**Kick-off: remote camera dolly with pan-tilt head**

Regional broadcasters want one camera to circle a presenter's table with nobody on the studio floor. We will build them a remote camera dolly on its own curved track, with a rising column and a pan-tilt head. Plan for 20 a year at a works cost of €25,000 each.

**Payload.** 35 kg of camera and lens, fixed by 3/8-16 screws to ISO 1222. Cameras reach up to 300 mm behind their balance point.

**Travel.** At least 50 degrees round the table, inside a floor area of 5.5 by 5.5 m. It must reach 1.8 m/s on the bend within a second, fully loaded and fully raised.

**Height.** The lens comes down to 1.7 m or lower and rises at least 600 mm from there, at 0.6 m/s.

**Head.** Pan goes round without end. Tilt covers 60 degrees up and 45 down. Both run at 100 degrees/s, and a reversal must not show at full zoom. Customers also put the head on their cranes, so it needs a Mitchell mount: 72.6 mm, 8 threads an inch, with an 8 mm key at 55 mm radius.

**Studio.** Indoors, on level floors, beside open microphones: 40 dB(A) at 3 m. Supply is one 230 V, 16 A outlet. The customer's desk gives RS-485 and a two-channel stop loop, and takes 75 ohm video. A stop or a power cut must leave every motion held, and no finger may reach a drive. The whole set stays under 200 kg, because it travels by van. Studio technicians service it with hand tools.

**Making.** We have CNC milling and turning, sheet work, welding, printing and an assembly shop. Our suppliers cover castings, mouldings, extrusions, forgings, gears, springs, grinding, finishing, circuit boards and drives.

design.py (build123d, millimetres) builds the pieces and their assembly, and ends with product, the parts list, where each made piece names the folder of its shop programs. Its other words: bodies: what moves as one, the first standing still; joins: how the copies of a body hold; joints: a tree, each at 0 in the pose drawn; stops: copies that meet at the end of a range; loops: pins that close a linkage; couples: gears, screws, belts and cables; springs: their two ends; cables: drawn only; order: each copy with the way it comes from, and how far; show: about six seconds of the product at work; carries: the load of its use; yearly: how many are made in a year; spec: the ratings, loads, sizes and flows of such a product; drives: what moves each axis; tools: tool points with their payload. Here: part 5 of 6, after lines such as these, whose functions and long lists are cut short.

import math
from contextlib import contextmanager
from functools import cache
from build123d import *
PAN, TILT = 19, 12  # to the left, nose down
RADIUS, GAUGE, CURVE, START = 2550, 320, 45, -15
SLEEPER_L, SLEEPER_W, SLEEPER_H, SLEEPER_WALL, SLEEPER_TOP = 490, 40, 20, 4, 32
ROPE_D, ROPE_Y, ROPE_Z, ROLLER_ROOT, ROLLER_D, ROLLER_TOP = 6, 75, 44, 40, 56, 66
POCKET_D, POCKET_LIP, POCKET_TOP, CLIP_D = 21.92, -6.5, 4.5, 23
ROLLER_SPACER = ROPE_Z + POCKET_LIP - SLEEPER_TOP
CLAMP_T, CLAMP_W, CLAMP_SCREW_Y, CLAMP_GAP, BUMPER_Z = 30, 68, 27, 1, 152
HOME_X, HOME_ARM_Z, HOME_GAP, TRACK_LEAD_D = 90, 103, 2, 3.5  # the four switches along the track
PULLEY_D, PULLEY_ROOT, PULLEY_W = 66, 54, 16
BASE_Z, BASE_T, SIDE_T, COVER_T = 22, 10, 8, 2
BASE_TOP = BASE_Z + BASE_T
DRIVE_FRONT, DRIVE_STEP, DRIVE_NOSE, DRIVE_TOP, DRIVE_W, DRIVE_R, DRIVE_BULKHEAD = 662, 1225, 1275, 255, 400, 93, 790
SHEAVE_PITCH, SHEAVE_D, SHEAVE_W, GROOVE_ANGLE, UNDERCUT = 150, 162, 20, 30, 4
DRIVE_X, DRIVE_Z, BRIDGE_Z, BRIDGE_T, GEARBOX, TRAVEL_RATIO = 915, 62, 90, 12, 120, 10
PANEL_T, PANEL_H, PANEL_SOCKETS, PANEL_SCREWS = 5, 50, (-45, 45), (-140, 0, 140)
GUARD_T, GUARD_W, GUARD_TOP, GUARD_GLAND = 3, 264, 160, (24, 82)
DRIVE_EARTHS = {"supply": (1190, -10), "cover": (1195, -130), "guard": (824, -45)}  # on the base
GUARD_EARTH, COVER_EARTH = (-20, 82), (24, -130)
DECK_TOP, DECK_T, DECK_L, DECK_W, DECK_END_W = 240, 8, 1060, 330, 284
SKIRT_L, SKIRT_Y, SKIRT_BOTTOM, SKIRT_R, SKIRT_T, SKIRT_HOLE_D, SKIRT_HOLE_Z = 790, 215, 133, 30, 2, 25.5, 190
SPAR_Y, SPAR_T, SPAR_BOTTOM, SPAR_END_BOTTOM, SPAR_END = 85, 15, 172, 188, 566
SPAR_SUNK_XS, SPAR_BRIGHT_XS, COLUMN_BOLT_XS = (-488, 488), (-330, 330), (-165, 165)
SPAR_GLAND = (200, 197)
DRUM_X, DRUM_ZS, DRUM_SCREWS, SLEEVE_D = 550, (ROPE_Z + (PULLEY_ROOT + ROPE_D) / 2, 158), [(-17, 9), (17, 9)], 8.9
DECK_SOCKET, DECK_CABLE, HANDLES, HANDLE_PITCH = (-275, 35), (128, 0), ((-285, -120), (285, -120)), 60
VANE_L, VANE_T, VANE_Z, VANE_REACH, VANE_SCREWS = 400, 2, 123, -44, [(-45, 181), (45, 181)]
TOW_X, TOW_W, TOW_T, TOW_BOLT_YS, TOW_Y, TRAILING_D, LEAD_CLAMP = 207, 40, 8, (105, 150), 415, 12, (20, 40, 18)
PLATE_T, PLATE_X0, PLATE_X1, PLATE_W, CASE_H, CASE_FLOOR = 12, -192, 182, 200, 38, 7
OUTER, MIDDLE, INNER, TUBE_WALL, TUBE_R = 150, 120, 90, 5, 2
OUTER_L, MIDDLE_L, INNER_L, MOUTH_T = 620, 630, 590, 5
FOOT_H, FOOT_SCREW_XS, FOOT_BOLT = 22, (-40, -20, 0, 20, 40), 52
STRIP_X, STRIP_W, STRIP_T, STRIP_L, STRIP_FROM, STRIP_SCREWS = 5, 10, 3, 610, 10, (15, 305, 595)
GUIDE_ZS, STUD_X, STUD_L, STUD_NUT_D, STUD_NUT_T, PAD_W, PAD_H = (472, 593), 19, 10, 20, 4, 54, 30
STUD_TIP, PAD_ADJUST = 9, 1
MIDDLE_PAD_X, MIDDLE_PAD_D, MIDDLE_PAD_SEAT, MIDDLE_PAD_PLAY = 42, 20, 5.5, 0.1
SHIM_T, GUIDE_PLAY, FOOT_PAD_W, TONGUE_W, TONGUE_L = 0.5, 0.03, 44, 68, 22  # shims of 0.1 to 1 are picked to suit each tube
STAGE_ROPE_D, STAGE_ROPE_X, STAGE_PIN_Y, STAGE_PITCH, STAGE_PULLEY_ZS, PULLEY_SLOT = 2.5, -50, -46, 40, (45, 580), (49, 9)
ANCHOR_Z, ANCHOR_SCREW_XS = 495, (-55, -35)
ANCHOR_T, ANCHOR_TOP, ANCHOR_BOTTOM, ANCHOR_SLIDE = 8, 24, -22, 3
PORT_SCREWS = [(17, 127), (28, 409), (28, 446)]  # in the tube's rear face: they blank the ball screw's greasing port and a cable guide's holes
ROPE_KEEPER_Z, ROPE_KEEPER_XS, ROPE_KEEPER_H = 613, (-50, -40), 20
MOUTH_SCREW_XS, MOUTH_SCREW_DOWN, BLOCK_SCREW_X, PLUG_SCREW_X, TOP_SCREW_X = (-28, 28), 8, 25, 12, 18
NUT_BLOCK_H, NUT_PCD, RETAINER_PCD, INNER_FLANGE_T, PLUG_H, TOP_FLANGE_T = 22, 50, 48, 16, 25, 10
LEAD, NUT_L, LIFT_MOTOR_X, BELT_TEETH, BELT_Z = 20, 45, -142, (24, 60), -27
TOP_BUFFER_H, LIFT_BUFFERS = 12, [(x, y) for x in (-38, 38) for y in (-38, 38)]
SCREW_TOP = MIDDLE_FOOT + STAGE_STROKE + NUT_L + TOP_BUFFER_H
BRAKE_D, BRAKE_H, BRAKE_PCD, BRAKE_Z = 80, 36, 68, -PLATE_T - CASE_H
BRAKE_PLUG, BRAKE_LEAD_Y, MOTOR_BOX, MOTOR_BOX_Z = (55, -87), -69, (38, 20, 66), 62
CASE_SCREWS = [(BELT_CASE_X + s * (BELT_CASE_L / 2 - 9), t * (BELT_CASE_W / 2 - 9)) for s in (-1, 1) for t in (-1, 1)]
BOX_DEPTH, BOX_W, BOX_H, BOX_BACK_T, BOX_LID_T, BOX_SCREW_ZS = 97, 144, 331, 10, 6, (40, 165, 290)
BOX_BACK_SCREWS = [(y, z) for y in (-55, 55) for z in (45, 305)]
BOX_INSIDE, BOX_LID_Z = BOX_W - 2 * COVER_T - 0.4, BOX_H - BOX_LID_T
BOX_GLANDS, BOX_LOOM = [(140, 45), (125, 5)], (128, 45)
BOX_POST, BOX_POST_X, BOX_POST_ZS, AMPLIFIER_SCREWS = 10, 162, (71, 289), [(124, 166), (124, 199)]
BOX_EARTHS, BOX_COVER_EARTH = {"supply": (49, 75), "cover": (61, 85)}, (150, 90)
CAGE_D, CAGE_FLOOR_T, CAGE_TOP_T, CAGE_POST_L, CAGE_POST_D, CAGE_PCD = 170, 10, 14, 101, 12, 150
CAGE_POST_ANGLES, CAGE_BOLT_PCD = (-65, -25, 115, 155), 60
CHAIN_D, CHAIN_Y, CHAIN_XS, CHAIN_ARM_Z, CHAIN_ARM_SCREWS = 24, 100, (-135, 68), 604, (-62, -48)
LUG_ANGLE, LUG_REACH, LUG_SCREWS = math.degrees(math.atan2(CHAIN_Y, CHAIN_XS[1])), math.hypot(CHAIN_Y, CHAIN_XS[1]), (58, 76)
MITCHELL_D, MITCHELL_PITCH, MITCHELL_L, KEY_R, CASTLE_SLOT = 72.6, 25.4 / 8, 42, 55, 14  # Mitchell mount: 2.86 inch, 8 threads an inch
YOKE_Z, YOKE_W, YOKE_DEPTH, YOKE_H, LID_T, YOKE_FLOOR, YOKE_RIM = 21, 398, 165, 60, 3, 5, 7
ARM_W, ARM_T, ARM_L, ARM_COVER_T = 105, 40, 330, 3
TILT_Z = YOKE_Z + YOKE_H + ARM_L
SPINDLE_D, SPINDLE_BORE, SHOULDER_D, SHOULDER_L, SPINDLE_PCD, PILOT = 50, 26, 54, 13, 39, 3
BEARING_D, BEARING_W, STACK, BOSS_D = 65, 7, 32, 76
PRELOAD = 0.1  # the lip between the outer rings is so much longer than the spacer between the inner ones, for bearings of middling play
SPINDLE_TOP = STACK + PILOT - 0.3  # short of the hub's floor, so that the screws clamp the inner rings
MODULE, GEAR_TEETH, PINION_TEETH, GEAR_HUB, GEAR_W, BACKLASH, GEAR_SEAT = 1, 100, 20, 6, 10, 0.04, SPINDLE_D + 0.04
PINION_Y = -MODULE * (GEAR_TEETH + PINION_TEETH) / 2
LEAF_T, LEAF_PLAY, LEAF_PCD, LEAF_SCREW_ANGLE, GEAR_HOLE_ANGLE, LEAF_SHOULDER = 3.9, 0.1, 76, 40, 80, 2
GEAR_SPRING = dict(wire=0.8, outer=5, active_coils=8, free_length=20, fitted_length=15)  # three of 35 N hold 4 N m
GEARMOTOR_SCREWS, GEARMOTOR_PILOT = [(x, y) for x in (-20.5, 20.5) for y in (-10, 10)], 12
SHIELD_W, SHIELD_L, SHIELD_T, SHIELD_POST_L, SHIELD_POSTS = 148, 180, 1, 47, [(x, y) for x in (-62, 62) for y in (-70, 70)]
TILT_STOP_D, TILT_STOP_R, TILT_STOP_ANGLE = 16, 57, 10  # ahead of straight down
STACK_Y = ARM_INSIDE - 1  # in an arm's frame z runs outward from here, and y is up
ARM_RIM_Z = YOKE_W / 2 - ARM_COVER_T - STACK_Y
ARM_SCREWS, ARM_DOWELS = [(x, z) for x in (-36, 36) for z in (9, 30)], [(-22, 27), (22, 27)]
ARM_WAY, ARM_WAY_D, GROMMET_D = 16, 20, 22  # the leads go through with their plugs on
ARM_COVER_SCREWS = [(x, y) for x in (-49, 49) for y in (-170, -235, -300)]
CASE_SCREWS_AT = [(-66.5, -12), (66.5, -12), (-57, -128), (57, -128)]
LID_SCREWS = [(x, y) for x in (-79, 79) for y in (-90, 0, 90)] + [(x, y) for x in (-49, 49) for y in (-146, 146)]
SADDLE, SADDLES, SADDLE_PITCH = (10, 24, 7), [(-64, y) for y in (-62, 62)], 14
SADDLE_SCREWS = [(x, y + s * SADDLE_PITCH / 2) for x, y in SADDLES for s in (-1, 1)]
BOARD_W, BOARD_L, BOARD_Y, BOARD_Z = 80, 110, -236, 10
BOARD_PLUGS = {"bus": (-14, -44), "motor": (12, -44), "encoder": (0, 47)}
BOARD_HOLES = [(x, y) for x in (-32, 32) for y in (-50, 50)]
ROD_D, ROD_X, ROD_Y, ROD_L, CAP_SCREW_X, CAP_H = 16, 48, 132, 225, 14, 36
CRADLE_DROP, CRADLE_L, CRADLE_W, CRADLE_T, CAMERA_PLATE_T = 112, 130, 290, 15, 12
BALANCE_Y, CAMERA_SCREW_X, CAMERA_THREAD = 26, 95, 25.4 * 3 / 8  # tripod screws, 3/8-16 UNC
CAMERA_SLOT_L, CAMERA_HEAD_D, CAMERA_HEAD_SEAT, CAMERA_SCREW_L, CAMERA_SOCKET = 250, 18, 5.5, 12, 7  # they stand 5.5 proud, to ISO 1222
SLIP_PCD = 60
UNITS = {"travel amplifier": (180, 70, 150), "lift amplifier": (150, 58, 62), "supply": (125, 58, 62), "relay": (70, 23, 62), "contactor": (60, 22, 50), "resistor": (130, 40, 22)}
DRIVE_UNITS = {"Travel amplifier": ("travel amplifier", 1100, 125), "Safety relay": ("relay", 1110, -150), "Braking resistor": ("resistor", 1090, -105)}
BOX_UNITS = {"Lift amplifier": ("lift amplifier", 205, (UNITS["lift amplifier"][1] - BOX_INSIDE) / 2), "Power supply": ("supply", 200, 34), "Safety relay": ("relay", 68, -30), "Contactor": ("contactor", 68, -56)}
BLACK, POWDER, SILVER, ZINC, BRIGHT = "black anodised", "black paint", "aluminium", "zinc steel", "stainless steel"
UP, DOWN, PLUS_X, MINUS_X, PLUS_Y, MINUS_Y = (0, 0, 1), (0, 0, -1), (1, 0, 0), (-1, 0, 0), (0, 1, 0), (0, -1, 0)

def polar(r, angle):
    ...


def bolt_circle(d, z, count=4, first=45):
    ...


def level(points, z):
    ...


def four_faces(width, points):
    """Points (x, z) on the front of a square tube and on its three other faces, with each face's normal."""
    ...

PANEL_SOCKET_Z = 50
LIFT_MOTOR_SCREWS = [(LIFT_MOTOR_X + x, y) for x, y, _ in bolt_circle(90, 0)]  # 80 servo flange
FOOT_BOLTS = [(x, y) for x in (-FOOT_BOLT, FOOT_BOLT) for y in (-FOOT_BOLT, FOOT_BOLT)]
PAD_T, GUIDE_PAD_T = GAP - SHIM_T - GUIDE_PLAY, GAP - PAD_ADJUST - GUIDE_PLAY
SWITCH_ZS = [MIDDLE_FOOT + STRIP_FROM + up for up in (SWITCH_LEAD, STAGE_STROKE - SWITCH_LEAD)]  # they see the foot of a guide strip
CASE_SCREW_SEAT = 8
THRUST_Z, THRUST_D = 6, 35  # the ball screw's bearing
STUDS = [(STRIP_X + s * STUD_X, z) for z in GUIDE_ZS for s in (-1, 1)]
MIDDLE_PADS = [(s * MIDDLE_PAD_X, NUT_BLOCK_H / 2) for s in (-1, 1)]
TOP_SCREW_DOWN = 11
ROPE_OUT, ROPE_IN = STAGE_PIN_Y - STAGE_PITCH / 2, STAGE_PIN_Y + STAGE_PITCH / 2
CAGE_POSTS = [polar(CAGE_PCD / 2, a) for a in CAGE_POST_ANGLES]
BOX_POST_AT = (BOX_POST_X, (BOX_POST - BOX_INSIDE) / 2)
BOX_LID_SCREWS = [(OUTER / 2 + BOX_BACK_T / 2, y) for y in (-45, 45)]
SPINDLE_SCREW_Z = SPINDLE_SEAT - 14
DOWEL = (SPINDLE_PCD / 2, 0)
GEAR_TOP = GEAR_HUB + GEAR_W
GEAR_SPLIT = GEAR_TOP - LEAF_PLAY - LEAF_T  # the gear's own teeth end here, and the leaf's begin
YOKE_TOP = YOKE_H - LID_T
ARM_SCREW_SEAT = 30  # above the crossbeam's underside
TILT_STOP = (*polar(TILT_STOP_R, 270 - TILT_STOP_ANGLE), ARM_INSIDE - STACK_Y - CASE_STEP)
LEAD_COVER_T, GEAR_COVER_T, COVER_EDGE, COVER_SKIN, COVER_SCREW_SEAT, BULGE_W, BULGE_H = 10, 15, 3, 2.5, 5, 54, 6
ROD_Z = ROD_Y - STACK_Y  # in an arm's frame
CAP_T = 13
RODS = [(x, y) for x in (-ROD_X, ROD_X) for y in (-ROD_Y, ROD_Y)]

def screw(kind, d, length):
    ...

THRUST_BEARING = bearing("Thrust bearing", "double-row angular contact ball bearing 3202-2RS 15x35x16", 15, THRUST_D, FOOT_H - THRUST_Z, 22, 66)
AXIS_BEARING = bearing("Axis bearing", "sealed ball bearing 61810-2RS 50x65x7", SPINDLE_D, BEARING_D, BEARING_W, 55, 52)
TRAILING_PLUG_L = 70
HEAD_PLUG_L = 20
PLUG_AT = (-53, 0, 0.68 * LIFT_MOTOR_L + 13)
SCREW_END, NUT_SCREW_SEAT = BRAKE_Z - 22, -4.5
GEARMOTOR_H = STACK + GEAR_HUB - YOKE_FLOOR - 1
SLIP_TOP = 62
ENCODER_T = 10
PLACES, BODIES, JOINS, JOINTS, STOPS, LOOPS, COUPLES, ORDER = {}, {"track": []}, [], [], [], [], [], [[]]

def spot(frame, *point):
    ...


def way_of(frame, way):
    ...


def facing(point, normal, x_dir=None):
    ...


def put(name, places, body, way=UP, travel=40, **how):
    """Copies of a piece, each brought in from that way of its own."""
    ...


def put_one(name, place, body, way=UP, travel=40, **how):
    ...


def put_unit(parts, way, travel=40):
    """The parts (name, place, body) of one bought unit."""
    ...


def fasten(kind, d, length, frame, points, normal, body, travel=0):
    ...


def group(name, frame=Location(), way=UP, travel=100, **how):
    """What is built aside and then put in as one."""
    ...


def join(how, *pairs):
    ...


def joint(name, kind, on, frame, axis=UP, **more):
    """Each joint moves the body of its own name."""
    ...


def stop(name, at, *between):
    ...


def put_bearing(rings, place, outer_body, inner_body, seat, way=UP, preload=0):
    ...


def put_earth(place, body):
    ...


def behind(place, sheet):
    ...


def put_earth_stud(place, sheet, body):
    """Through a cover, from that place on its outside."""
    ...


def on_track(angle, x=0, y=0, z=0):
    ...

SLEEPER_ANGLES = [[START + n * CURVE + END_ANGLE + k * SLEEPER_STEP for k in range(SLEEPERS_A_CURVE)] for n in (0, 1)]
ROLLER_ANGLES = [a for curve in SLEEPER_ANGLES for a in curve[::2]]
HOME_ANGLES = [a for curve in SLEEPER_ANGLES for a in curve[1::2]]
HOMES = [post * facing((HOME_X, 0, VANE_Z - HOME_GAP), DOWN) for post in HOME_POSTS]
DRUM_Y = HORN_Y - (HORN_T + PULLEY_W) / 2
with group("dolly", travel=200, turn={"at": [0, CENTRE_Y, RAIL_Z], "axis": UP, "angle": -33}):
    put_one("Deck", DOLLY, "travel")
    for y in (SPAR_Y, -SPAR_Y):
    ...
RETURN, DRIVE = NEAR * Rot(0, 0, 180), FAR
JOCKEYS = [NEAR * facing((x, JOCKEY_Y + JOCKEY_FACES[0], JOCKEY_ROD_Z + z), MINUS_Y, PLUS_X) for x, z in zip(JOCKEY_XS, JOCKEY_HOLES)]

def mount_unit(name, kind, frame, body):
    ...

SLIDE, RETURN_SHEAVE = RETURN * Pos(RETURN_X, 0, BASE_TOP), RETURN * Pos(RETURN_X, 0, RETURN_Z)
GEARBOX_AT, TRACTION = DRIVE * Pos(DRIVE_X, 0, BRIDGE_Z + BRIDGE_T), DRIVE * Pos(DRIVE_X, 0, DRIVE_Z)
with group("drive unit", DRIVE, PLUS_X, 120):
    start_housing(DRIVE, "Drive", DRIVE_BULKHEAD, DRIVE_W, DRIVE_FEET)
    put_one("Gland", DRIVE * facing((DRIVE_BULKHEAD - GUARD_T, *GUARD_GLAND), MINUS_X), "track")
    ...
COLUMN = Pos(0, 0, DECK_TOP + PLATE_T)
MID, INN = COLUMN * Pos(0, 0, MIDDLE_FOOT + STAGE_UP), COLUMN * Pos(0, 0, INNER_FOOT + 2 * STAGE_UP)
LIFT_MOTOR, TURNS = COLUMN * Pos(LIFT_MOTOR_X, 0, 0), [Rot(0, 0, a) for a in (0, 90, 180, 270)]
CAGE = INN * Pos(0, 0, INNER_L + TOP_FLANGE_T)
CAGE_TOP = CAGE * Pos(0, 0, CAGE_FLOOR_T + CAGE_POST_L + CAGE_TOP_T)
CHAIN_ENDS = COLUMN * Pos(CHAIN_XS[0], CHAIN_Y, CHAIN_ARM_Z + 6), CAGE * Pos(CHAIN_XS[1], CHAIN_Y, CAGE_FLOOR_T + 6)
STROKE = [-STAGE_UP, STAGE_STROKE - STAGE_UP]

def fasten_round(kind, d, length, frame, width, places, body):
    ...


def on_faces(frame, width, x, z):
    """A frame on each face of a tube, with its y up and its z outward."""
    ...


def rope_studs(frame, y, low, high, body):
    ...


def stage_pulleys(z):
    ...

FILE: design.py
with group("column", travel=130):
    foot = put_one("Column foot", COLUMN, "travel")
    thrust = put_bearing(THRUST_BEARING, COLUMN * Pos(0, 0, THRUST_Z), "travel", "ball screw", foot)
    put_one("Bearing retainer", COLUMN * Pos(0, 0, FOOT_H), "travel")
    fasten("Sunk screw", 4, 12, COLUMN, bolt_circle(RETAINER_PCD, FOOT_H + 4), UP, "travel")
    buffers = put("Lift buffer", [COLUMN * Pos(x, y, FOOT_H) for x, y in LIFT_BUFFERS], "travel")
    with group("screw", travel=120):
        _, nut = put_unit([("Ball screw", COLUMN, "ball screw"), ("Ball nut", MID, "lift")], UP)
        stop("lift", STROKE[0], put_one("Nut block", MID, "lift", UP, 100), buffers[0])
        fasten("Cap screw", 5, 20, MID, bolt_circle(NUT_PCD, NUT_SCREW_SEAT), DOWN, "lift", 30)
        top_buffer = put_one("Top buffer", COLUMN * Pos(0, 0, SCREW_TOP), "ball screw")
        join("glue", (top_buffer, put_one("End washer", COLUMN * Pos(0, 0, SCREW_TOP), "ball screw")))
        stop("lift", STROKE[1], nut, top_buffer)
        fasten("Cap screw", 8, 16, COLUMN, [(0, 0, SCREW_TOP + 3)], UP, "ball screw")
    put_one("Bearing nut", COLUMN * facing((0, 0, THRUST_Z), DOWN), "ball screw", UP, 95)
    put_one("Base plate", COLUMN, "travel", DOWN, 95)
    fasten("Sunk screw", 8, 30, COLUMN, level(FOOT_BOLTS, -PLATE_T), DOWN, "travel")
    put_one("Middle tube", MID, "lift", UP, 100)
    fasten_round("Button screw", 5, 16, MID, MIDDLE, [(s * BLOCK_SCREW_X, NUT_BLOCK_H / 2) for s in (-1, 1)], "lift")
    put("Middle foot pad", [place for x, z in MIDDLE_PADS for place in on_faces(MID, MIDDLE, x, z)], "lift")
    fasten_round("Button screw", 5, 10, MID, MIDDLE + 2 * MIDDLE_PAD_SEAT, MIDDLE_PADS, "lift")
    put("Guide strip", [MID * turn * Pos(STRIP_X, -MIDDLE / 2, STRIP_FROM) for turn in TURNS], "lift", MINUS_Y)
    fasten_round("Sunk screw", 3, 8, MID, MIDDLE + 2 * STRIP_T, [(STRIP_X, STRIP_FROM + z) for z in STRIP_SCREWS], "lift")
    stage_pulleys(STAGE_PULLEY_ZS[0])
    with group("inner tube", travel=260):
        put_one("Inner foot", INN, "top stage")
        put_one("Inner tube", INN, "top stage")
        put("Foot shim", on_faces(INN, INNER, 0, PLUG_H / 2), "top stage")
        put("Foot bearing", on_faces(INN, INNER + 2 * SHIM_T, 0, PLUG_H / 2), "top stage")
        fasten_round("Cover screw", 5, 20, INN, INNER + 2 * (SHIM_T + PAD_T - 4), [(s * PLUG_SCREW_X, PLUG_H / 2) for s in (-1, 1)], "top stage")
        rope_studs(INN, ROPE_IN, -INNER_FLANGE_T, 0, "top stage")
    with group("outer tube", travel=1450):  # the studs are backed off while it is let down, and set afterwards
        put_one("Outer tube", COLUMN, "travel")
        STUD_PLACES = [place for x, z in STUDS for place in on_faces(COLUMN, OUTER, x, z)]
        put("Guide stud", STUD_PLACES, "travel", travel=15)
        for z in GUIDE_ZS:
            for turn in TURNS:
                put_one("Guide pad", COLUMN * turn * Pos(STRIP_X, TUBE_WALL + PAD_ADJUST - OUTER / 2, z), "travel", path=[[30 * v for v in way_of(turn, PLUS_Y)], [0, 0, OUTER_L + PAD_H - z]])
    put("Stud nut", STUD_PLACES, "travel", travel=15)
    fasten_round("Button screw", 8, 16, COLUMN, OUTER, [(x, FOOT_H / 2) for x in FOOT_SCREW_XS], "travel")
    fasten("Button screw", 5, 6, COLUMN, *four_faces(OUTER, PORT_SCREWS)[3], "travel")
    put_unit([("Lift motor", LIFT_MOTOR, "travel"), ("Lift rotor", LIFT_MOTOR, "lift rotor")], UP, 60)
    put("Thick washer", [COLUMN * facing(p, DOWN) for p in level(LIFT_MOTOR_SCREWS, -PLATE_T)], "travel")
    fasten("Cover screw", 6, 25, COLUMN, level(LIFT_MOTOR_SCREWS, -PLATE_T - 3), DOWN, "travel")
    put_one("Motor plug", LIFT_MOTOR * Pos(*PLUG_AT), "travel")
    put_one("Screw pulley", COLUMN * Pos(0, 0, BELT_Z), "ball screw", DOWN, 70)
    fasten("Set screw", 4, 10, COLUMN, [(-16, 0, BELT_Z)], MINUS_X, "ball screw", 50)
    put_one("Motor pulley", LIFT_MOTOR * Pos(0, 0, BELT_Z), "lift rotor", DOWN)
    fasten("Set screw", 4, 6, LIFT_MOTOR, [(-15.5, 0, BELT_Z)], MINUS_X, "lift rotor")
    put_one("Lift belt", COLUMN * Pos(0, 0, BELT_Z), "travel", in_place="wound")  # laid over both pulleys with the motor slid in
    put_one("Belt case", COLUMN, "travel", DOWN, 70)
    fasten("Cap screw", 4, 40, COLUMN, level(CASE_SCREWS, BRAKE_Z + CASE_SCREW_SEAT), DOWN, "travel")
    BRAKE = COLUMN * Pos(0, 0, BRAKE_Z)
    put_unit([("Screw brake", BRAKE, "travel"), ("Brake hub", BRAKE, "ball screw")], DOWN)
    fasten("Cap screw", 4, 40, BRAKE, bolt_circle(BRAKE_PCD, 3 - BRAKE_H), DOWN, "travel")
    for n, turn in enumerate(TURNS):
        for name, z, normal in (("Return anchor", ANCHOR_BOTTOM, DOWN), ("Rope anchor", ANCHOR_TOP, UP)):
            with group(f"{name.lower()} {n + 1}", path=[[0, 0, 170], [40 * v for v in way_of(turn, MINUS_Y)]]):
                put_one(name, COLUMN * turn * Pos(0, 0, ANCHOR_Z), "travel")
                put_one("Rope stud", COLUMN * turn * facing((STAGE_ROPE_X, ROPE_OUT, ANCHOR_Z + z), normal), "travel")
    put("Thick washer", [place for x in ANCHOR_SCREW_XS for place in on_faces(COLUMN, OUTER, x, ANCHOR_Z)], "travel")
    fasten_round("Button screw", 6, 16, COLUMN, OUTER + 6, [(x, ANCHOR_Z) for x in ANCHOR_SCREW_XS], "travel")
    put_one("Outer bearing", COLUMN * Pos(0, 0, OUTER_L), "travel", UP, 820)
    fasten_round("Button screw", 4, 14, COLUMN, OUTER, [(x, OUTER_L - MOUTH_SCREW_DOWN) for x in MOUTH_SCREW_XS], "travel")
    stage_pulleys(STAGE_PULLEY_ZS[1])
    for turn in TURNS:
        put_one("Rope keeper", MID * turn * Pos(0, 0, ROPE_KEEPER_Z), "lift", path=[[0, 0, 40], [40 * v for v in way_of(turn, MINUS_Y)]])
    fasten_round("Button screw", 4, 12, MID, MIDDLE, [(x, ROPE_KEEPER_Z) for x in ROPE_KEEPER_XS], "lift")
    put("Mouth shim", on_faces(MID, MIDDLE - 2 * (TUBE_WALL + SHIM_T), 0, MIDDLE_L - TONGUE_L / 2), "lift", PLUS_Y, 430)
    put_one("Middle bearing", MID * Pos(0, 0, MIDDLE_L), "lift", UP, 430)
    fasten_round("Button screw", 4, 14, MID, MIDDLE, [(x, MIDDLE_L - MOUTH_SCREW_DOWN) for x in MOUTH_SCREW_XS], "lift")
    put_one("Top block", INN * Pos(0, 0, INNER_L), "top stage")
    fasten_round("Button screw", 8, 16, INN, INNER, [(s * TOP_SCREW_X, INNER_L - TOP_SCREW_DOWN) for s in (-1, 1)], "top stage")
    put_one("Chain arm", COLUMN * Pos(0, 0, CHAIN_ARM_Z), "travel", PLUS_Y)
    fasten("Cap screw", 5, 16, COLUMN, [(x, OUTER / 2 + 11, CHAIN_ARM_Z) for x in CHAIN_ARM_SCREWS], PLUS_Y, "travel")
    put_one("Chain end", CHAIN_ENDS[0], "travel")
put("Washer M8", [COLUMN * Pos(x, y, 0) for x in COLUMN_BOLT_XS for y in (-SPAR_Y, SPAR_Y)], "travel")
fasten("Cap screw", 8, 35, COLUMN, [(x, y, 1.6) for x in COLUMN_BOLT_XS for y in (-SPAR_Y, SPAR_Y)], UP, "travel")
put_one("Brake plug", COLUMN * Pos(*BRAKE_PLUG, 0), "travel")
join("press", (put_one("Lead bush", COLUMN * Pos(*DECK_CABLE, 0), "travel"), "Base plate-1"))

BOX_FACE = OUTER / 2 + BOX_BACK_T
put("Proximity switch", [COLUMN * facing((MIDDLE / 2 + STRIP_T + 1.5, STRIP_X, z), PLUS_X) for z in SWITCH_ZS], "travel")
put("Switch nut", [COLUMN * facing((OUTER / 2, STRIP_X, z), PLUS_X) for z in SWITCH_ZS], "travel", travel=30)
put_one("Box back", COLUMN, "travel", PLUS_X)
fasten("Cap screw", 5, 10, COLUMN, [(BOX_FACE - 5, y, z) for y, z in BOX_BACK_SCREWS], PLUS_X, "travel")
for name, (kind, z, y) in BOX_UNITS.items():
    mount_unit(name, kind, COLUMN * facing((BOX_FACE, y, z), PLUS_X, UP), "travel")
BOX_TAGS = {name: COLUMN * facing((BOX_FACE, y, z), PLUS_X, UP) for name, (y, z) in BOX_EARTHS.items()}
for tag in BOX_TAGS.values():
    put_earth(tag, "travel")
put_one("Box post", COLUMN * Pos(*BOX_POST_AT, 0), "travel", PLUS_X)
put_one("Box lid", COLUMN, "travel", PLUS_X, 100)
fasten("Cover screw", 4, 16, COLUMN, level([*BOX_LID_SCREWS, BOX_POST_AT], BOX_H), UP, "travel")
put("Gland", [COLUMN * Pos(x, y, BOX_H) for x, y in BOX_GLANDS], "travel", travel=12)
with group("box cover", way=PLUS_X, travel=110):
    put_one("Box cover", COLUMN, "travel")
    put_one("Gland", COLUMN * facing((BOX_LOOM[0], BOX_INSIDE / 2 + COVER_T, BOX_LOOM[1]), PLUS_Y), "travel")
    put_one("Gland nut", COLUMN * facing((BOX_LOOM[0], BOX_INSIDE / 2, BOX_LOOM[1]), MINUS_Y), "travel")
    BOX_STUD = COLUMN * facing((BOX_COVER_EARTH[0], BOX_INSIDE / 2 + COVER_T, BOX_COVER_EARTH[1]), PLUS_Y, UP)
    put_earth_stud(BOX_STUD, COVER_T, "travel")
fasten("Button screw", 3, 8, COLUMN, [(x, -BOX_INSIDE / 2 - COVER_T, z) for x, z in AMPLIFIER_SCREWS + [(BOX_POST_X, z) for z in BOX_POST_ZS]], MINUS_Y, "travel")
for s in (-1, 1):
    fasten("Button screw", 3, 8, COLUMN, [(BOX_FACE - BOX_BACK_T / 2, s * (BOX_INSIDE / 2 + COVER_T), z) for z in BOX_SCREW_ZS], (0, s, 0), "travel")

with group("cage floor"):
    put_one("Cage floor", CAGE, "top stage")
    put("Cage post", [CAGE * Pos(x, y, CAGE_FLOOR_T) for x, y in CAGE_POSTS], "top stage")
    fasten("Sunk screw", 6, 25, CAGE, level(CAGE_POSTS, 0), DOWN, "top stage")
    put_one("Chain lug", CAGE * Pos(0, 0, CAGE_FLOOR_T) * Rot(0, 0, LUG_ANGLE), "top stage")
    fasten("Cap screw", 5, 12, CAGE, level([polar(r, LUG_ANGLE) for r in LUG_SCREWS], CAGE_FLOOR_T + 6), UP, "top stage")
    put_one("Chain end", CHAIN_ENDS[1], "top stage")
fasten("Sunk screw", 6, 25, CAGE, bolt_circle(CAGE_BOLT_PCD, CAGE_FLOOR_T, first=0), UP, "top stage")
put_one("Cage top", CAGE_TOP * Pos(0, 0, -CAGE_TOP_T), "top stage")
fasten("Sunk screw", 6, 25, CAGE_TOP, level(CAGE_POSTS, 0), UP, "top stage")

# Head
HEAD = CAGE_TOP * Rot(0, 0, PAN)
YOKE, TILTED = HEAD * Pos(0, 0, YOKE_Z), HEAD * Pos(0, 0, TILT_Z) * Rot(0, TILT, 0)
ARMS = {s: HEAD * facing((0, s * STACK_Y, TILT_Z), (0, s, 0), (-s, 0, 0)) for s in (1, -1)}  # left, right
GEAR_RATIO = GEAR_TEETH / PINION_TEETH
joint("pan", "hinge", "top stage", HEAD)
TILT_SWING = 90 - math.degrees(math.asin((CAP_H + TILT_STOP_D) / 2 / TILT_STOP_R))
TILT_RANGE = [s * TILT_SWING - TILT_STOP_ANGLE - TILT for s in (-1, 1)]  # 73 up and 53 down from level; the desk keeps 3 inside
joint("tilt", "hinge", "pan", TILTED, PLUS_Y, range=TILT_RANGE)


def fit_spindle(frame, housing, turned, body):
    put_bearing(AXIS_BEARING, frame, "pan", body, housing, DOWN, PRELOAD / 2)
    put_one("Spindle spacer", frame, body)
    put_bearing(AXIS_BEARING, frame * Pos(0, 0, STACK - BEARING_W), "pan", body, housing, UP, PRELOAD / 2)
    spindle = put_one("Spindle", frame * Rot(0, 0, turned), body, DOWN, 60)
    join("press", (put_one("Dowel 4x12", frame * Rot(0, 0, turned) * Pos(*DOWEL, -SHOULDER_L - 6), body, DOWN), spindle))
    return spindle


def fit_read_head(frame):
    put_one("Read head", frame * Pos(0, PINION_Y, YOKE_FLOOR), "pan")
    fasten("Cap screw", 3, 8, frame, [(x, y + PINION_Y, YOKE_FLOOR + 4) for x, y in GEARMOTOR_SCREWS], UP, "pan")


def fit_gearing(axis, frame, spindle, turned, body):
    """The gear on the spindle, and the gearmotor whose pinion walks round it."""
    motor, gear_place = frame * Pos(0, PINION_Y, YOKE_FLOOR), frame * Rot(0, 0, turned) * Pos(0, 0, STACK)
    shaft = frame * Pos(0, PINION_Y, STACK + GEAR_HUB) * Rot(0, 0, 180 / PINION_TEETH - GEAR_RATIO * turned)
    joint(f"{axis} pinion", "hinge", "pan", shaft)
    drive = put_unit([("Gearmotor", motor, "pan"), ("Gearmotor shaft", shaft, f"{axis} pinion")], UP, 60)
    fasten("Cap screw", 3, 8, motor, level(GEARMOTOR_SCREWS, 4), UP, "pan")
    pinion = put_one("Pinion", shaft, f"{axis} pinion")
    put_one("Pinion washer", shaft * Pos(0, 0, GEAR_W), f"{axis} pinion")
    fasten("Button screw", 3, 8, shaft, [(0, 0, GEAR_W + 1)], UP, f"{axis} pinion")
    join("press", (put_one("Dowel 4x12", gear_place * Pos(*DOWEL, SPINDLE_TOP - STACK - 6), body), spindle))
    if axis == "pan":
        fit_read_head(frame * Rot(0, 0, 180))
    with group(f"{axis} gear", gear_place):
        gear = put_one("Axis gear", gear_place, body)
        put("Gear spring", [gear_place * Rot(0, 0, a) * facing((LEAF_PCD / 2, -GEAR_SPRING["fitted_length"] / 2, GEAR_SPLIT), PLUS_Y, UP) for a in (0, 120, 240)], body, PLUS_X)
        put_one("Gear leaf", gear_place, body)
        put("Leaf screw", [gear_place * Pos(p) for p in bolt_circle(LEAF_PCD, GEAR_SPLIT + LEAF_SHOULDER, 3, LEAF_SCREW_ANGLE)], body)
        if axis == "pan":
            join("glue", (put_one("Pan ring", gear_place, body, DOWN), gear))
    fasten("Cap screw", 5, 20, gear_place, bolt_circle(SPINDLE_PCD, GEAR_TOP - 5.5), UP, body)
    COUPLES.append({"follows": f"{axis} pinion", "drive": axis, "ratio": GEAR_RATIO * (1 if axis == "pan" else -1), "between": [pinion, gear]})
    return drive


def build_arm(s):
    frame, turned = ARMS[s], ARMS[s] * Rot(0, 0, s * TILT)
    arm = put_one("Arm", frame, "pan")
    spindle = fit_spindle(frame, arm, s * TILT, "tilt")
    clamp = put_one("Cradle clamp", turned, "tilt", DOWN)
    fasten("Cap screw", 5, 20, turned, bolt_circle(SPINDLE_PCD, ROD_Z + CLAMP_GAP / 2 + 4.5), DOWN, "tilt")
    if s > 0:
        pin = put_one("Tilt stop", frame * facing(TILT_STOP, DOWN), "pan")
        for at in TILT_RANGE:
            stop("tilt", at, clamp, pin)
        DRIVEN["tilt"] = fit_gearing("tilt", frame, spindle, TILT, "tilt")
    else:
        put_one("Encoder ring", turned * Pos(0, 0, STACK), "tilt")
        fasten("Cover screw", 5, 16, turned, bolt_circle(SPINDLE_PCD, STACK + ENCODER_T - 3), UP, "tilt")
        fit_read_head(frame)
    put_one("Axis board", frame * Pos(0, BOARD_Y, BOARD_Z), "pan")
    fasten("Cap screw", 3, 6, frame, [(x, y + BOARD_Y, BOARD_Z + 1.6) for x, y in BOARD_HOLES], UP, "pan")
    join("press", *[(dowel, arm) for dowel in put("Dowel 5x16", [frame * facing((x, 9 - ARM_L, z), MINUS_Y) for x, z in ARM_DOWELS], "pan")])


DRIVEN = {}
with group("head"):
    beam = put_one("Crossbeam", YOKE, "pan")
    DRIVEN["pan"] = fit_gearing("pan", YOKE, fit_spindle(YOKE, beam, -PAN, "top stage"), -PAN, "top stage")
    SHIELD_Z = YOKE_FLOOR + SHIELD_POST_L
    put("Shield post", [YOKE * Pos(x, y, YOKE_FLOOR) for x, y in SHIELD_POSTS], "pan", travel=70)
    put_one("Gear shield", YOKE * Pos(0, 0, SHIELD_Z), "pan")
    fasten("Button screw", 3, 8, YOKE, level(SHIELD_POSTS, SHIELD_Z + SHIELD_T), UP, "pan", 20)
    for s in ARMS:
        with group("left arm" if s > 0 else "right arm"):
            build_arm(s)
        fasten("Cap screw", 6, 40, YOKE, [(x, s * (STACK_Y + z), ARM_SCREW_SEAT) for x, z in ARM_SCREWS], DOWN, "pan", 75)
    base = put_one("Head base", CAGE_TOP, "top stage", DOWN)
    fasten("Cap screw", 5, 25, CAGE_TOP, bolt_circle(SPINDLE_PCD, SPINDLE_SCREW_Z), DOWN, "top stage", 70)
    join("press", (put_one("Dowel 8x16", CAGE_TOP * Pos(KEY_R, 0, -8), "top stage", DOWN), base))
    SLIP = CAGE_TOP * Pos(0, 0, -MITCHELL_L)
    _, rotor = put_unit([("Slip ring", SLIP, "top stage"), ("Slip rotor", SLIP, "pan")], DOWN, 80)
    fasten("Button screw", 3, 8, SLIP, bolt_circle(SLIP_PCD, -3, first=0), DOWN, "top stage")
    join("press", (put_one("Lead sleeve", SLIP * Pos(0, 0, SLIP_TOP + 0.5), "pan", travel=70), rotor))
    with group("lid", path=[[0, 0, 30], [250 * v for v in way_of(HEAD, PLUS_X)]]):
        lid = put_one("Crossbeam lid", YOKE * Pos(0, 0, YOKE_TOP), "pan")
        join("snap", (put_one("Grommet", YOKE * Pos(0, 0, YOKE_TOP), "pan"), lid))
        put("Tie saddle", [YOKE * Pos(x, y, YOKE_H) for x, y in SADDLES], "pan")
        fasten("Button screw", 3, 10, YOKE, level(SADDLE_SCREWS, YOKE_H + SADDLE[2]), UP, "pan")
    for x, y in LID_SCREWS:
        put_one(screw("Sunk screw", 3, 8), YOKE * Pos(x, y, YOKE_H), "pan", path=[[0, 0, 30], [100 * v for v in way_of(HEAD, (x, 0, 0))]])
    for s, frame in ARMS.items():
        put_one("Arm cover", frame * Pos(0, 0, ARM_RIM_Z), "pan")
        fasten("Button screw", 3, 10, frame, level(ARM_COVER_SCREWS, ARM_RIM_Z + ARM_COVER_T), UP, "pan")
        put_one("Gear cover" if s > 0 else "Lead cover", frame * Pos(0, 0, ARM_RIM_Z), "pan")
        fasten("Cap screw", 3, 12, frame, level(CASE_SCREWS_AT, ARM_RIM_Z + COVER_SCREW_SEAT), UP, "pan", 30)
    CRADLE = TILTED * Pos(0, 0, -CRADLE_DROP)
    with group("cradle", path=[[155 * v for v in way_of(TILTED, DOWN)], [300 * v for v in way_of(HEAD, MINUS_X)]]):
        put_one("Cradle", CRADLE, "tilt")
        rods = put("Cradle rod", [CRADLE * Pos(x, y, 0) for x, y in RODS], "tilt")
        fasten("Cover screw", 8, 25, CRADLE, level(RODS, 6 - CRADLE_T), DOWN, "tilt")
    for rod, (x, y) in zip(rods, RODS):
        cap = TILTED * facing((x, y, 0), (0, y, 0), PLUS_X)
        join("clamp", (put_one("Rod cap", cap, "tilt", DOWN), rod))
        for s in (-1, 1):
            by_hand = x < 0 and y < 0 and s < 0
            put_one("Wing screw" if by_hand else screw("Cap screw", 5, 20), cap * facing((s * CAP_SCREW_X, 0, 5 - CLAMP_GAP / 2 - CAP_T), DOWN), "tilt", travel=25)
    put("Rod washer", [CRADLE * Pos(x, y, ROD_L) for x, y in RODS], "tilt")
    fasten("Button screw", 6, 12, CRADLE, level(RODS, ROD_L + 1.5), UP, "tilt")
put_one("Castle nut", CAGE_TOP * Pos(0, 0, -CAGE_TOP_T), "top stage", path=[[0, 0, -50], [*polar(150, 225), 0]])
HEAD_PLUG = SLIP * facing((0, 0, -16), DOWN)
put_one("Head plug", HEAD_PLUG, "top stage", path=[[0, 0, -15], [*polar(150, 225), 0]])
CAMERA = CRADLE * Pos(0, 0, CAMERA_PLATE_T)

with group("camera", TILTED, UP, 300):
    put_one("Camera", CAMERA, "tilt")
    put_one("Camera plate", CRADLE, "tilt", DOWN)
    put("Camera screw", [CRADLE * facing((x, 0, CAMERA_HEAD_SEAT), DOWN) for x in (-CAMERA_SCREW_X, CAMERA_SCREW_X)], "tilt")
put("Washer M8", [CRADLE * facing((0, y, -CRADLE_T), DOWN) for y in (-BALANCE_Y, BALANCE_Y)], "tilt")
fasten("Deck bolt", 8, 25, CRADLE, [(0, y, -CRADLE_T - 1.6) for y in (-BALANCE_Y, BALANCE_Y)], DOWN, "tilt")

ROPE_RADIUS = RADIUS - ROPE_Y
# Each couple names the driven axis as "drive"; the power goes the other way, from the rotors to the dolly and the tubes
COUPLES += [
    {"follows": "traction sheave", "drive": "travel", "ratio": -2 * ROPE_RADIUS / SHEAVE_PITCH, "cable": True},
    {"follows": "return sheave", "drive": "travel", "ratio": -2 * ROPE_RADIUS / SHEAVE_PITCH, "cable": True},
    {"follows": "travel rotor", "drive": "traction sheave", "ratio": TRAVEL_RATIO, "between": ["Gearbox input-1", "Gearbox output-1"], "unit": True},
    {"follows": "top stage", "drive": "lift", "ratio": 1, "cable": True},
    {"follows": "ball screw", "drive": "lift", "ratio": -360 / LEAD, "between": ["Ball screw-1", "Ball nut-1"], "unit": True},
    {"follows": "lift rotor", "drive": "ball screw", "between": ["Motor pulley-1", "Screw pulley-1"], "belt": "Lift belt-1"},
]


# ---------------------------------------------------------------- ropes and leads
# Supply rails
#   230 V, 9 A, with earth: Mains inlet-1 -> Travel amplifier (fused), which also makes the 24 V of its brake, switches and relay
#   230 V, 6 A, with earth: its mains terminals -> Dolly outlet-1 -> trailing lead -> Dolly inlet-1 -> Power supply (fused) -> Lift amplifier (fused)
#   Earth: a lead and a toothed tag on a bare spot, each on its own stud, for socket panel, drive base, drive guard, drive cover, deck, far skirt,
#     box back and box cover. Side plates, bulkhead, box lid, outer tube and base plate are screwed to these on faces that are masked bare
#   24 V for the motors, 6 A, 12 A peak: Power supply -> Contactor-1 -> loom -> drag chain -> slip ring (15 A ways) -> both axis boards
#   24 V, 4 A, never switched: Power supply -> the through terminals of Safety relay-2 -> the same way -> camera, and both boards' logic
#   5 V, 0.5 A: a regulator on each axis board -> processor, bus driver, encoders
# Motors, brakes and encoders, each on one hybrid lead
#   travel, 11 A, 33 A peak: Travel amplifier        lift, 5 A, 15 A peak: Lift amplifier
#   pan, 3 A, 6 A peak: Axis board-2 (right arm)     tilt, 3 A, 6 A peak: Axis board-1 (left arm)
#   Screw brake, 0.75 A: beside the lift motor's brake, from that motor's terminal box. The amplifier drops both when the
#   column's weight leaves the motor, as it does when the belt breaks
# Sensors: the four switches on the track -> Travel amplifier, which stops at either end switch; both column switches -> Lift amplifier,
#   which beyond each only crawls toward that end, not away from it; pan read head -> Axis board-1 and tilt read head -> Axis board-2, which tell each other over the bus
# Stop: the desk's two-channel loop comes in at the drive housing's Control socket, with the bus and the video, and goes on through the
#   trailing lead; the socket on the deck is for a hand control. It drops both Safety relays. These take the torque off the amplifiers
# and open the contactor, and all five brakes close. The desk itself is left out.
CABLES = []


def along(body, frame, *points):
    return [(body, Vector(spot(frame, *p))) for p in points]


def wrap(body, frame, r, start, end, steps=2):
    """The corners of a rope's way round a pulley whose axis is the frame's z."""
    step = (end - start) / steps
    return along(body, frame, *[(*polar(r / math.cos(math.radians(step / 2)), start + (k + 0.5) * step), 0) for k in range(steps)])


def cable(d, corners, bend=0, finish="black rubber"):
    """Straight from corner to corner, each rounded as widely as it has room, up to that bend radius."""
    legs = [b - a for (_, a), (_, b) in zip(corners, corners[1:])]
    rooms = [leg.length / (1 if k in (0, len(legs) - 1) else 2) for k, leg in enumerate(legs)]
    stops = [(*corners[0], legs[0])]
    for k, (body, corner) in enumerate(corners[1:-1]):
        run = min((bend or 6 * d) * math.tan(math.radians(legs[k].get_angle(legs[k + 1]) / 2)), *rooms[k : k + 2])
        stops += [(body, corner - legs[k].normalized() * run, legs[k]), (body, corner + legs[k + 1].normalized() * run, legs[k + 1])]
    stops.append((*corners[-1], legs[-1]))
    stops = [b for a, b in zip([None] + stops, stops) if a is None or (b[1] - a[1]).length > 1]
    CABLES.append({"d": d, "finish": finish, "through": [[body, [round(v, 2) for v in p], [round(v, 4) for v in way.normalized()]] for body, p, way in stops]})


def terminal(_, kind, end, across, way, out):
    """A place on a cased unit's terminal block, and a corner so far out from it."""
    length, _, high = UNITS[kind]
    start = Vector(end * (length / 2 - 7), across, high + 6) if way == UP else Vector(end * (length / 2 - 1), across, high + 3)
    return [tuple(start), tuple(start + Vector(UP if way == UP else (end, 0, 0)) * out)]


# The haul rope, of low-stretch fibre, runs from the dolly's rear drum round both sheaves to the front one. The spring
# holds it at 650 N, and within 45 N of that while the way round the rollers grows and shrinks by 10. The 30 degree V then grips
# 545 N at a friction of 0.15. The jockey arms take up what the rope creeps beyond the slide's travel. It is drawn as it lies
# in this pose, without its two knots, and doesn't change rollers as the dolly passes
WORLD, PULLEY_PITCH_R = Location(), (PULLEY_ROOT + ROPE_D) / 2


def rope_end(end):
    """From the knot's hole three quarters round the upper drum, and out under the lower one."""
    lower, upper = [facing((end * DRUM_X, DRUM_Y, z), (0, -end, 0), (end, 0, 0)) for z in DRUM_ZS]
    return along("travel", upper, (0, -PULLEY_PITCH_R, 0)) + wrap("travel", upper, PULLEY_PITCH_R, -90, 180, 6) + wrap("travel", lower, PULLEY_PITCH_R, 180, 270) + along("travel", lower, (18, -PULLEY_PITCH_R, 0))


def over_rollers(y, angles):
    return [corner for a in angles for corner in along("track", on_track(a), (0, y - 1.5, ROPE_Z))]


JOCKEY_GROOVES = [place * Pos(0, 0, ROLLER_SPACER - POCKET_LIP) for place in JOCKEYS]
cable(ROPE_D, [
    *rope_end(-1), *wrap("return sheave", RETURN_SHEAVE, SHEAVE_PITCH / 2, -90, 90, 4), *along("track", RETURN_SHEAVE, (-20, SHEAVE_PITCH / 2, 0)),
    *wrap("track", JOCKEY_GROOVES[0], PULLEY_PITCH_R, 100, 44), *wrap("track", JOCKEY_GROOVES[1], PULLEY_PITCH_R, 224, 270),
    *over_rollers(-ROPE_Y, ROLLER_ANGLES), *wrap("traction sheave", TRACTION, SHEAVE_PITCH / 2, -90, 90, 4),
    *over_rollers(ROPE_Y, ROLLER_ANGLES[:1:-1]), *rope_end(1)[::-1],
], SHEAVE_PITCH / 2, "white plastic")

# In each corner of the column one wire rope lifts the inner tube and one draws it back
for turn in TURNS:
    for s, z, end, foot in ((1, STAGE_PULLEY_ZS[1], ANCHOR_TOP, 0), (-1, STAGE_PULLEY_ZS[0], ANCHOR_BOTTOM, -INNER_FLANGE_T)):
        pulley = MID * turn * facing((STAGE_ROPE_X, STAGE_PIN_Y, z), PLUS_X, PLUS_Y)
        anchor, stud = along("travel", COLUMN * turn, (STAGE_ROPE_X, ROPE_OUT, ANCHOR_Z + end + s * 12)), along("top stage", INN * turn, (STAGE_ROPE_X, ROPE_IN, foot + s * 12))
        cable(STAGE_ROPE_D, anchor + wrap("lift", pulley, STAGE_PITCH / 2, s * 180, 0, 4) + stud, STAGE_PITCH / 2, BRIGHT)

# Drive housing
AMPLIFIER, RELAY, RESISTOR = [(DRIVE * Pos(x, y, BASE_TOP), kind) for kind, x, y in DRIVE_UNITS.values()]


def drive_lead(d, start, corners, unit, end, across, rise=40):
    cable(d, start + along("track", DRIVE, *corners) + along("track", unit[0], *terminal(*unit, end, across, UP, rise))[::-1])


def from_top(unit, end, across, rise):
    return along("track", unit[0], *terminal(*unit, end, across, UP, rise))


SOCKET_BACK = DRIVE_STEP - 18
drive_lead(8, [], [(SOCKET_BACK, PANEL_SOCKETS[1], PANEL_SOCKET_Z), (1150, PANEL_SOCKETS[1], PANEL_SOCKET_Z), (1120, 78, 90), (1120, 78, 240)], AMPLIFIER, 1, 10, 52)
drive_lead(5, [], [(SOCKET_BACK, PANEL_SOCKETS[0], PANEL_SOCKET_Z), (1180, PANEL_SOCKETS[0], PANEL_SOCKET_Z), (1180, -110, 80), (1180, -110, 135)], RELAY, 1, 0, 35)
drive_lead(4, from_top(RELAY, -1, 0, 25), [(1060, -100, 125), (1060, -75, 80), (1060, 78, 80), (1060, 78, 215)], AMPLIFIER, -1, -28, 27)
drive_lead(5, from_top(RESISTOR, -1, 0, 22), [(1045, 78, 82), (1045, 78, 228)], AMPLIFIER, -1, -14, 40)
drive_lead(8, [], [(1170, -91, 167), (1170, -150, 167), (1100, -150, 242), (1017, -60, 242)], AMPLIFIER, -1, 4, 54)
drive_lead(7, [], [(SOCKET_BACK, 4, PANEL_SOCKET_Z), (1130, 4, PANEL_SOCKET_Z), (1100, 78, 85), (1100, 78, 228)], AMPLIFIER, 1, -10, 40)
drive_lead(4, [], [(SOCKET_BACK, -5, PANEL_SOCKET_Z), (1170, -5, PANEL_SOCKET_Z), (1170, -110, 72), (1170, -110, 125)], RELAY, 1, 6, 25)
LEAD_Z = SLEEPER_TOP + 2  # the switches' leads are tied to the sleepers side by side, and share one gland
for k, (angle, home) in enumerate(zip(HOME_ANGLES, HOMES)):
    lane, y, z = GUARD_GLAND[0] + 6 - 4 * k, GUARD_GLAND[0] + (1.9 if k < 2 else -1.9), GUARD_GLAND[1] + (1.9 if k % 2 else -1.9)
    sleepers = [a for curve in SLEEPER_ANGLES for a in curve if a > angle or a == angle and k < 2]
    start = along("track", home, (0, 0, 36), (0, 0, VANE_Z - HOME_GAP - LEAD_Z)) + [corner for a in sleepers for corner in along("track", on_track(a), (-40, lane, LEAD_Z))]
    drive_lead(TRACK_LEAD_D, start, [(0, lane, LEAD_Z), (560, lane, LEAD_Z), (720, y, z), (828 - 4 * k, y, z), (828 - 4 * k, 100, 125), (900, 153 - 5 * k, 215)], AMPLIFIER, -1, 28 - 5 * k, 27)
EARTH = "#9acd32 plastic"


def off_tag(body, tag, out):
    return along(body, tag, (14, 0, 2), (14 + out, 0, 2))


cable(2.5, off_tag("track", DRIVE_TAGS["supply"], 14) + along("track", DRIVE, (DRIVE_EARTHS["supply"][0], 39, 47), (SOCKET_BACK, 39, 47)), finish=EARTH)
cable(2.5, off_tag("track", DRIVE_TAGS["guard"], 12) + along("track", DRIVE, (DRIVE_EARTHS["guard"][0], GUARD_EARTH[0], 56)) + off_tag("track", behind(GUARD_STUD, GUARD_T), 12)[::-1], finish=EARTH)
cable(2.5, off_tag("track", DRIVE_TAGS["cover"], 16) + along("track", DRIVE, (1195, -100, 92), (1240, -100, 92)) + off_tag("track", behind(COVER_STUD, COVER_T), 16)[::-1], finish=EARTH)
cable(2.5, along("track", PANEL_TAG, (24, 0, 2), (36, 0, 2), (36, 0, 26), (6.5, 0, 26), (6.5, 0, 13)), finish=EARTH)

# The trailing lead goes from its plug through the tow arm's clamp, and is drawn over the floor inside the curve
cable(TRAILING_D, [
    *along("travel", INLET, (0, 0, TRAILING_PLUG_L), (0, 0, TOW_Y - SKIRT_Y)), *along("travel", TOW_CLAMP, (-90, 0, LEAD_CLAMP[2] / 2), (90, 0, LEAD_CLAMP[2] / 2)),
    *along("travel", WORLD, (400, 560, TRAILING_D / 2), (600, 900, TRAILING_D / 2)), *along("track", WORLD, (1500, 2050, TRAILING_D / 2)),
    *along("track", DRIVE, (1250, 480, TRAILING_D / 2), (1650, 330, TRAILING_D / 2), (1600, 0, TRAILING_D / 2)), *along("track", OUTLET, (0, 0, 190), (0, 0, TRAILING_PLUG_L)),
], 150)

# Dolly and column
AMPLIFIER, SUPPLY, RELAY, CONTACTOR = [(COLUMN * facing((BOX_FACE, y, z), PLUS_X, UP), kind) for kind, z, y in BOX_UNITS.values()]


def in_box(unit, end, across, out):
    return along("travel", unit[0], *terminal(*unit, end, across, PLUS_X, out))


INLET_BACK = (0, SKIRT_Y - 18, SKIRT_HOLE_Z)
for d, up, riser, end in ((7, -1.7, (DECK_CABLE[0], 6), in_box(SUPPLY, -1, 10, 45)), (3, 3.5, (DECK_CABLE[0] + 7, -2), in_box(RELAY, -1, -8, 12))):  # mains; stop loop, bus and video
    x, z = SPAR_GLAND[0], SPAR_GLAND[1] + up
    cable(d, along("travel", WORLD * Pos(0, 0, up), INLET_BACK, (0, 155, SKIRT_HOLE_Z)) + along("travel", WORLD, (x, 155, z), (x, riser[1], z), (*riser, z), (*riser, 300 if d > 3 else 274)) + end[::-1])
cable(2.5, along("travel", SKIRT_TAG, (26.5, 0, 2), (45, 0, 2), (45, 0, 34), (7, 0, 34), (7, 0, 16)), finish=EARTH)
cable(2.5, off_tag("travel", DECK_TAG, 24) + along("travel", SKIRT_TAG, (-7, 0, 45), (-7, 0, 16)), finish=EARTH)
cable(5, along("travel", WORLD, (*DECK_SOCKET, DECK_TOP - 18), (*DECK_SOCKET, 185), (-180, 55, 185), (60, 55, 185), (125, -7, 185), (125, -7, 268)) + in_box(RELAY, -1, -3, 18)[::-1], 16)
cable(2.5, in_box(SUPPLY, -1, -15, 24) + off_tag("travel", BOX_TAGS["supply"], 25)[::-1], finish=EARTH)
cable(2.5, off_tag("travel", behind(BOX_STUD, COVER_T), 16) + off_tag("travel", BOX_TAGS["cover"], 21)[::-1], finish=EARTH)
cable(3, in_box(SUPPLY, 1, 14, 20) + along("travel", COLUMN, (162, 0, 281), (162, -45, 118)) + in_box(CONTACTOR, 1, -4, 21)[::-1], 10)
cable(2.5, in_box(RELAY, -1, 8, 12) + in_box(CONTACTOR, -1, -5, 17)[::-1])
cable(4, in_box(SUPPLY, -1, 22, 28) + in_box(AMPLIFIER, -1, -20, 20.5)[::-1])
cable(3, in_box(RELAY, 1, 6, 15)[:1] + in_box(AMPLIFIER, -1, -5, 15)[:1])
cable(3, in_box(SUPPLY, -1, 18, 20)[:1] + along("travel", COLUMN, (150, 16, 118), (150, -25, 118)) + in_box(RELAY, 1, -5, 16)[:1], 10)
cable(3, along("travel", COLUMN, (100.5, STRIP_X, SWITCH_ZS[0]), (125, STRIP_X, SWITCH_ZS[0]), (125, -8, 112), (125, -56, 112)) + in_box(AMPLIFIER, -1, 15, 19)[::-1], 10)
cable(4, along("travel", COLUMN, (100.5, STRIP_X, SWITCH_ZS[1]), (*BOX_GLANDS[1], SWITCH_ZS[1]), (*BOX_GLANDS[1], 305)) + in_box(AMPLIFIER, 1, 20, 26)[::-1])

# The lift motor's lead, in its spiral wrap, loops round the front of the column
MOTOR_PLUG = Vector(LIFT_MOTOR_X + PLUG_AT[0], 0, PLUG_AT[2] + 52)
cable(6, in_box(AMPLIFIER, 1, -10, 20) + along("travel", COLUMN, (*BOX_GLANDS[0], 299), (*BOX_GLANDS[0], BOX_H + 25)))
cable(14, along("travel", COLUMN, (*BOX_GLANDS[0], BOX_H + 25), (*BOX_GLANDS[0], 480), (235, -35, 480), (235, -105, 366), (MOTOR_PLUG.X + 20, -105, 366), MOTOR_PLUG + (0, 0, 85), MOTOR_PLUG), 90, "#9a9ca0 plastic")

# The screw brake's lead comes up through the base plate, and arches in front of the column to the motor's terminal box
BRAKE_SIDE, UNDER_PLATE = Vector(BRAKE_PLUG[0], BRAKE_LEAD_Y).normalized() * BRAKE_D / 2, -PLATE_T - DECK_T / 2
cable(3, along("travel", COLUMN, (*BRAKE_PLUG, -6), (*BRAKE_PLUG, UNDER_PLATE), *[(BRAKE_PLUG[0], BRAKE_LEAD_Y, z) for z in (UNDER_PLATE, BRAKE_Z - BRAKE_H / 2)], BRAKE_SIDE + (0, 0, BRAKE_Z - BRAKE_H / 2)), 9)
cable(4, along("travel", COLUMN, (*BRAKE_PLUG, 45), (*BRAKE_PLUG, 105), (-88, BRAKE_PLUG[1], 105), (-92, -47, 80), (LIFT_MOTOR_X + MOTOR_BOX[0] / 2, -47, 80)), 55, "#9a9ca0 plastic")

LOOM_OUT, CHAIN_LOW = BOX_INSIDE / 2 + COVER_T + 25, 408
for start, low, y, z in ((in_box(CONTACTOR, -1, 4, 33), 6, 25, BOX_LOOM[1] + 2.6), (in_box(RELAY, -1, 3, 22), 12, 32, BOX_LOOM[1] - 2.6)):
    cable(5, start + along("travel", COLUMN, (152, 15, low), (BOX_LOOM[0], y, low), (BOX_LOOM[0], y, z), (BOX_LOOM[0], LOOM_OUT, z)))
cable(14, along("travel", COLUMN, (BOX_LOOM[0], LOOM_OUT, BOX_LOOM[1]), (BOX_LOOM[0], 150, BOX_LOOM[1]), (-150, 135, 38), (-325, 110, 0), (-215, 110, 383), (-200, CHAIN_Y, CHAIN_ARM_Z + 18), (CHAIN_XS[0] - 14, CHAIN_Y, CHAIN_ARM_Z + 18)), 70)
cable(CHAIN_D, along("travel", CHAIN_ENDS[0], (0, 0, -22)) + along("lift", COLUMN, *[(x, CHAIN_Y, CHAIN_LOW) for x in CHAIN_XS]) + along("top stage", CHAIN_ENDS[1], (0, 0, -22)), (CHAIN_XS[1] - CHAIN_XS[0]) / 2, "black plastic")
SLIP_PLUG = CAGE_FLOOR_T + CAGE_POST_L + CAGE_TOP_T - MITCHELL_L - 16 - HEAD_PLUG_L
for y in (-4, 4):
    cable(6, along("top stage", CAGE * Rot(0, 0, LUG_ANGLE), (LUG_REACH - 13.4, y, 30), (52, y, 27), (0, y, 14), (0, y, SLIP_PLUG)), 20)

# Head: leads run from the slip ring over the gear shield and up the arms
ROTOR_TOP, PLUG_Z, OVER_BOARD = SLIP_TOP + 6 - MITCHELL_L - YOKE_Z, BOARD_Z + 1.6 + 9, 32


def to_plug(s, name):
    x, y = BOARD_PLUGS[name]
    return along("pan", ARMS[s], (x, y + BOARD_Y, OVER_BOARD), (x, y + BOARD_Y, PLUG_Z))


for s in ARMS:
    way_up = s * (STACK_Y + ARM_WAY)
    cable(3, along("pan", YOKE, (0, s * 5, ROTOR_TOP), (0, s * 5, SHIELD_Z + SHIELD_T + 1.5), (0, s * 100, SHIELD_Z + SHIELD_T + 1.5), (s * 2.5, s * 130, 44), (s * 2.5, way_up, 44)) + along("pan", ARMS[s], (-2.5, 32 - ARM_L, ARM_WAY), (-10, 36 - ARM_L, OVER_BOARD)) + to_plug(s, "bus"), 9.5)
MOTOR_END, MOTOR_Z = PINION_Y - 108, YOKE_FLOOR + GEARMOTOR_H / 2
cable(3, along("pan", YOKE, (4, MOTOR_END + 3, MOTOR_Z + 15), (3, -STACK_Y - ARM_WAY, 50)) + along("pan", ARMS[-1], (3, 32 - ARM_L, ARM_WAY), (10, 36 - ARM_L, OVER_BOARD)) + to_plug(-1, "motor"), 9.5)
cable(3, along("pan", ARMS[1], (10, MOTOR_END, MOTOR_Z + 4), (15, MOTOR_END - 30, OVER_BOARD)) + to_plug(1, "motor"), 10)
cable(3, along("pan", ARMS[-1], (0, PINION_Y + 4.5, OVER_BOARD)) + to_plug(-1, "encoder"), 10)
cable(3, along("pan", YOKE, (-3, -PINION_Y - 4.5, 25), (-3, STACK_Y + ARM_WAY, 25)) + along("pan", ARMS[1], (3, 32 - ARM_L, ARM_WAY), (1, 36 - ARM_L, OVER_BOARD)) + to_plug(1, "encoder"), 9.5)

# The camera's two leads come up through the lid, make a loop behind the right arm and go in through its spindle
for d, aside, tail in (
    (6, -3.2, [(-140, -92, -9), (-305, -60, -70), (-395, -15, 25), (-345, -30, 72), (-281, -30, 72)]),
    (5, 3.2, [(-150, -92, 85), (-300, -85, 60), (-410, -10, 105), (-340, 0, 72), (-281, 0, 72)]),
):
    cable(d, [
        *along("pan", YOKE * Pos(aside, 0, 0), (0, 0, ROTOR_TOP), (0, 0, 85), (-10, 35, 125), (-85, -215, 185), (-85, -130, 262), (-50, -10, 235), (-50, -10, 135), (-100, -215, 190), (-70, -270, 285)),
        *along("pan", ARMS[-1], (aside, 0, 105)), *along("tilt", TILTED, (aside, -92, 0)), *along("tilt", CAMERA, *tail),
    ], 45)
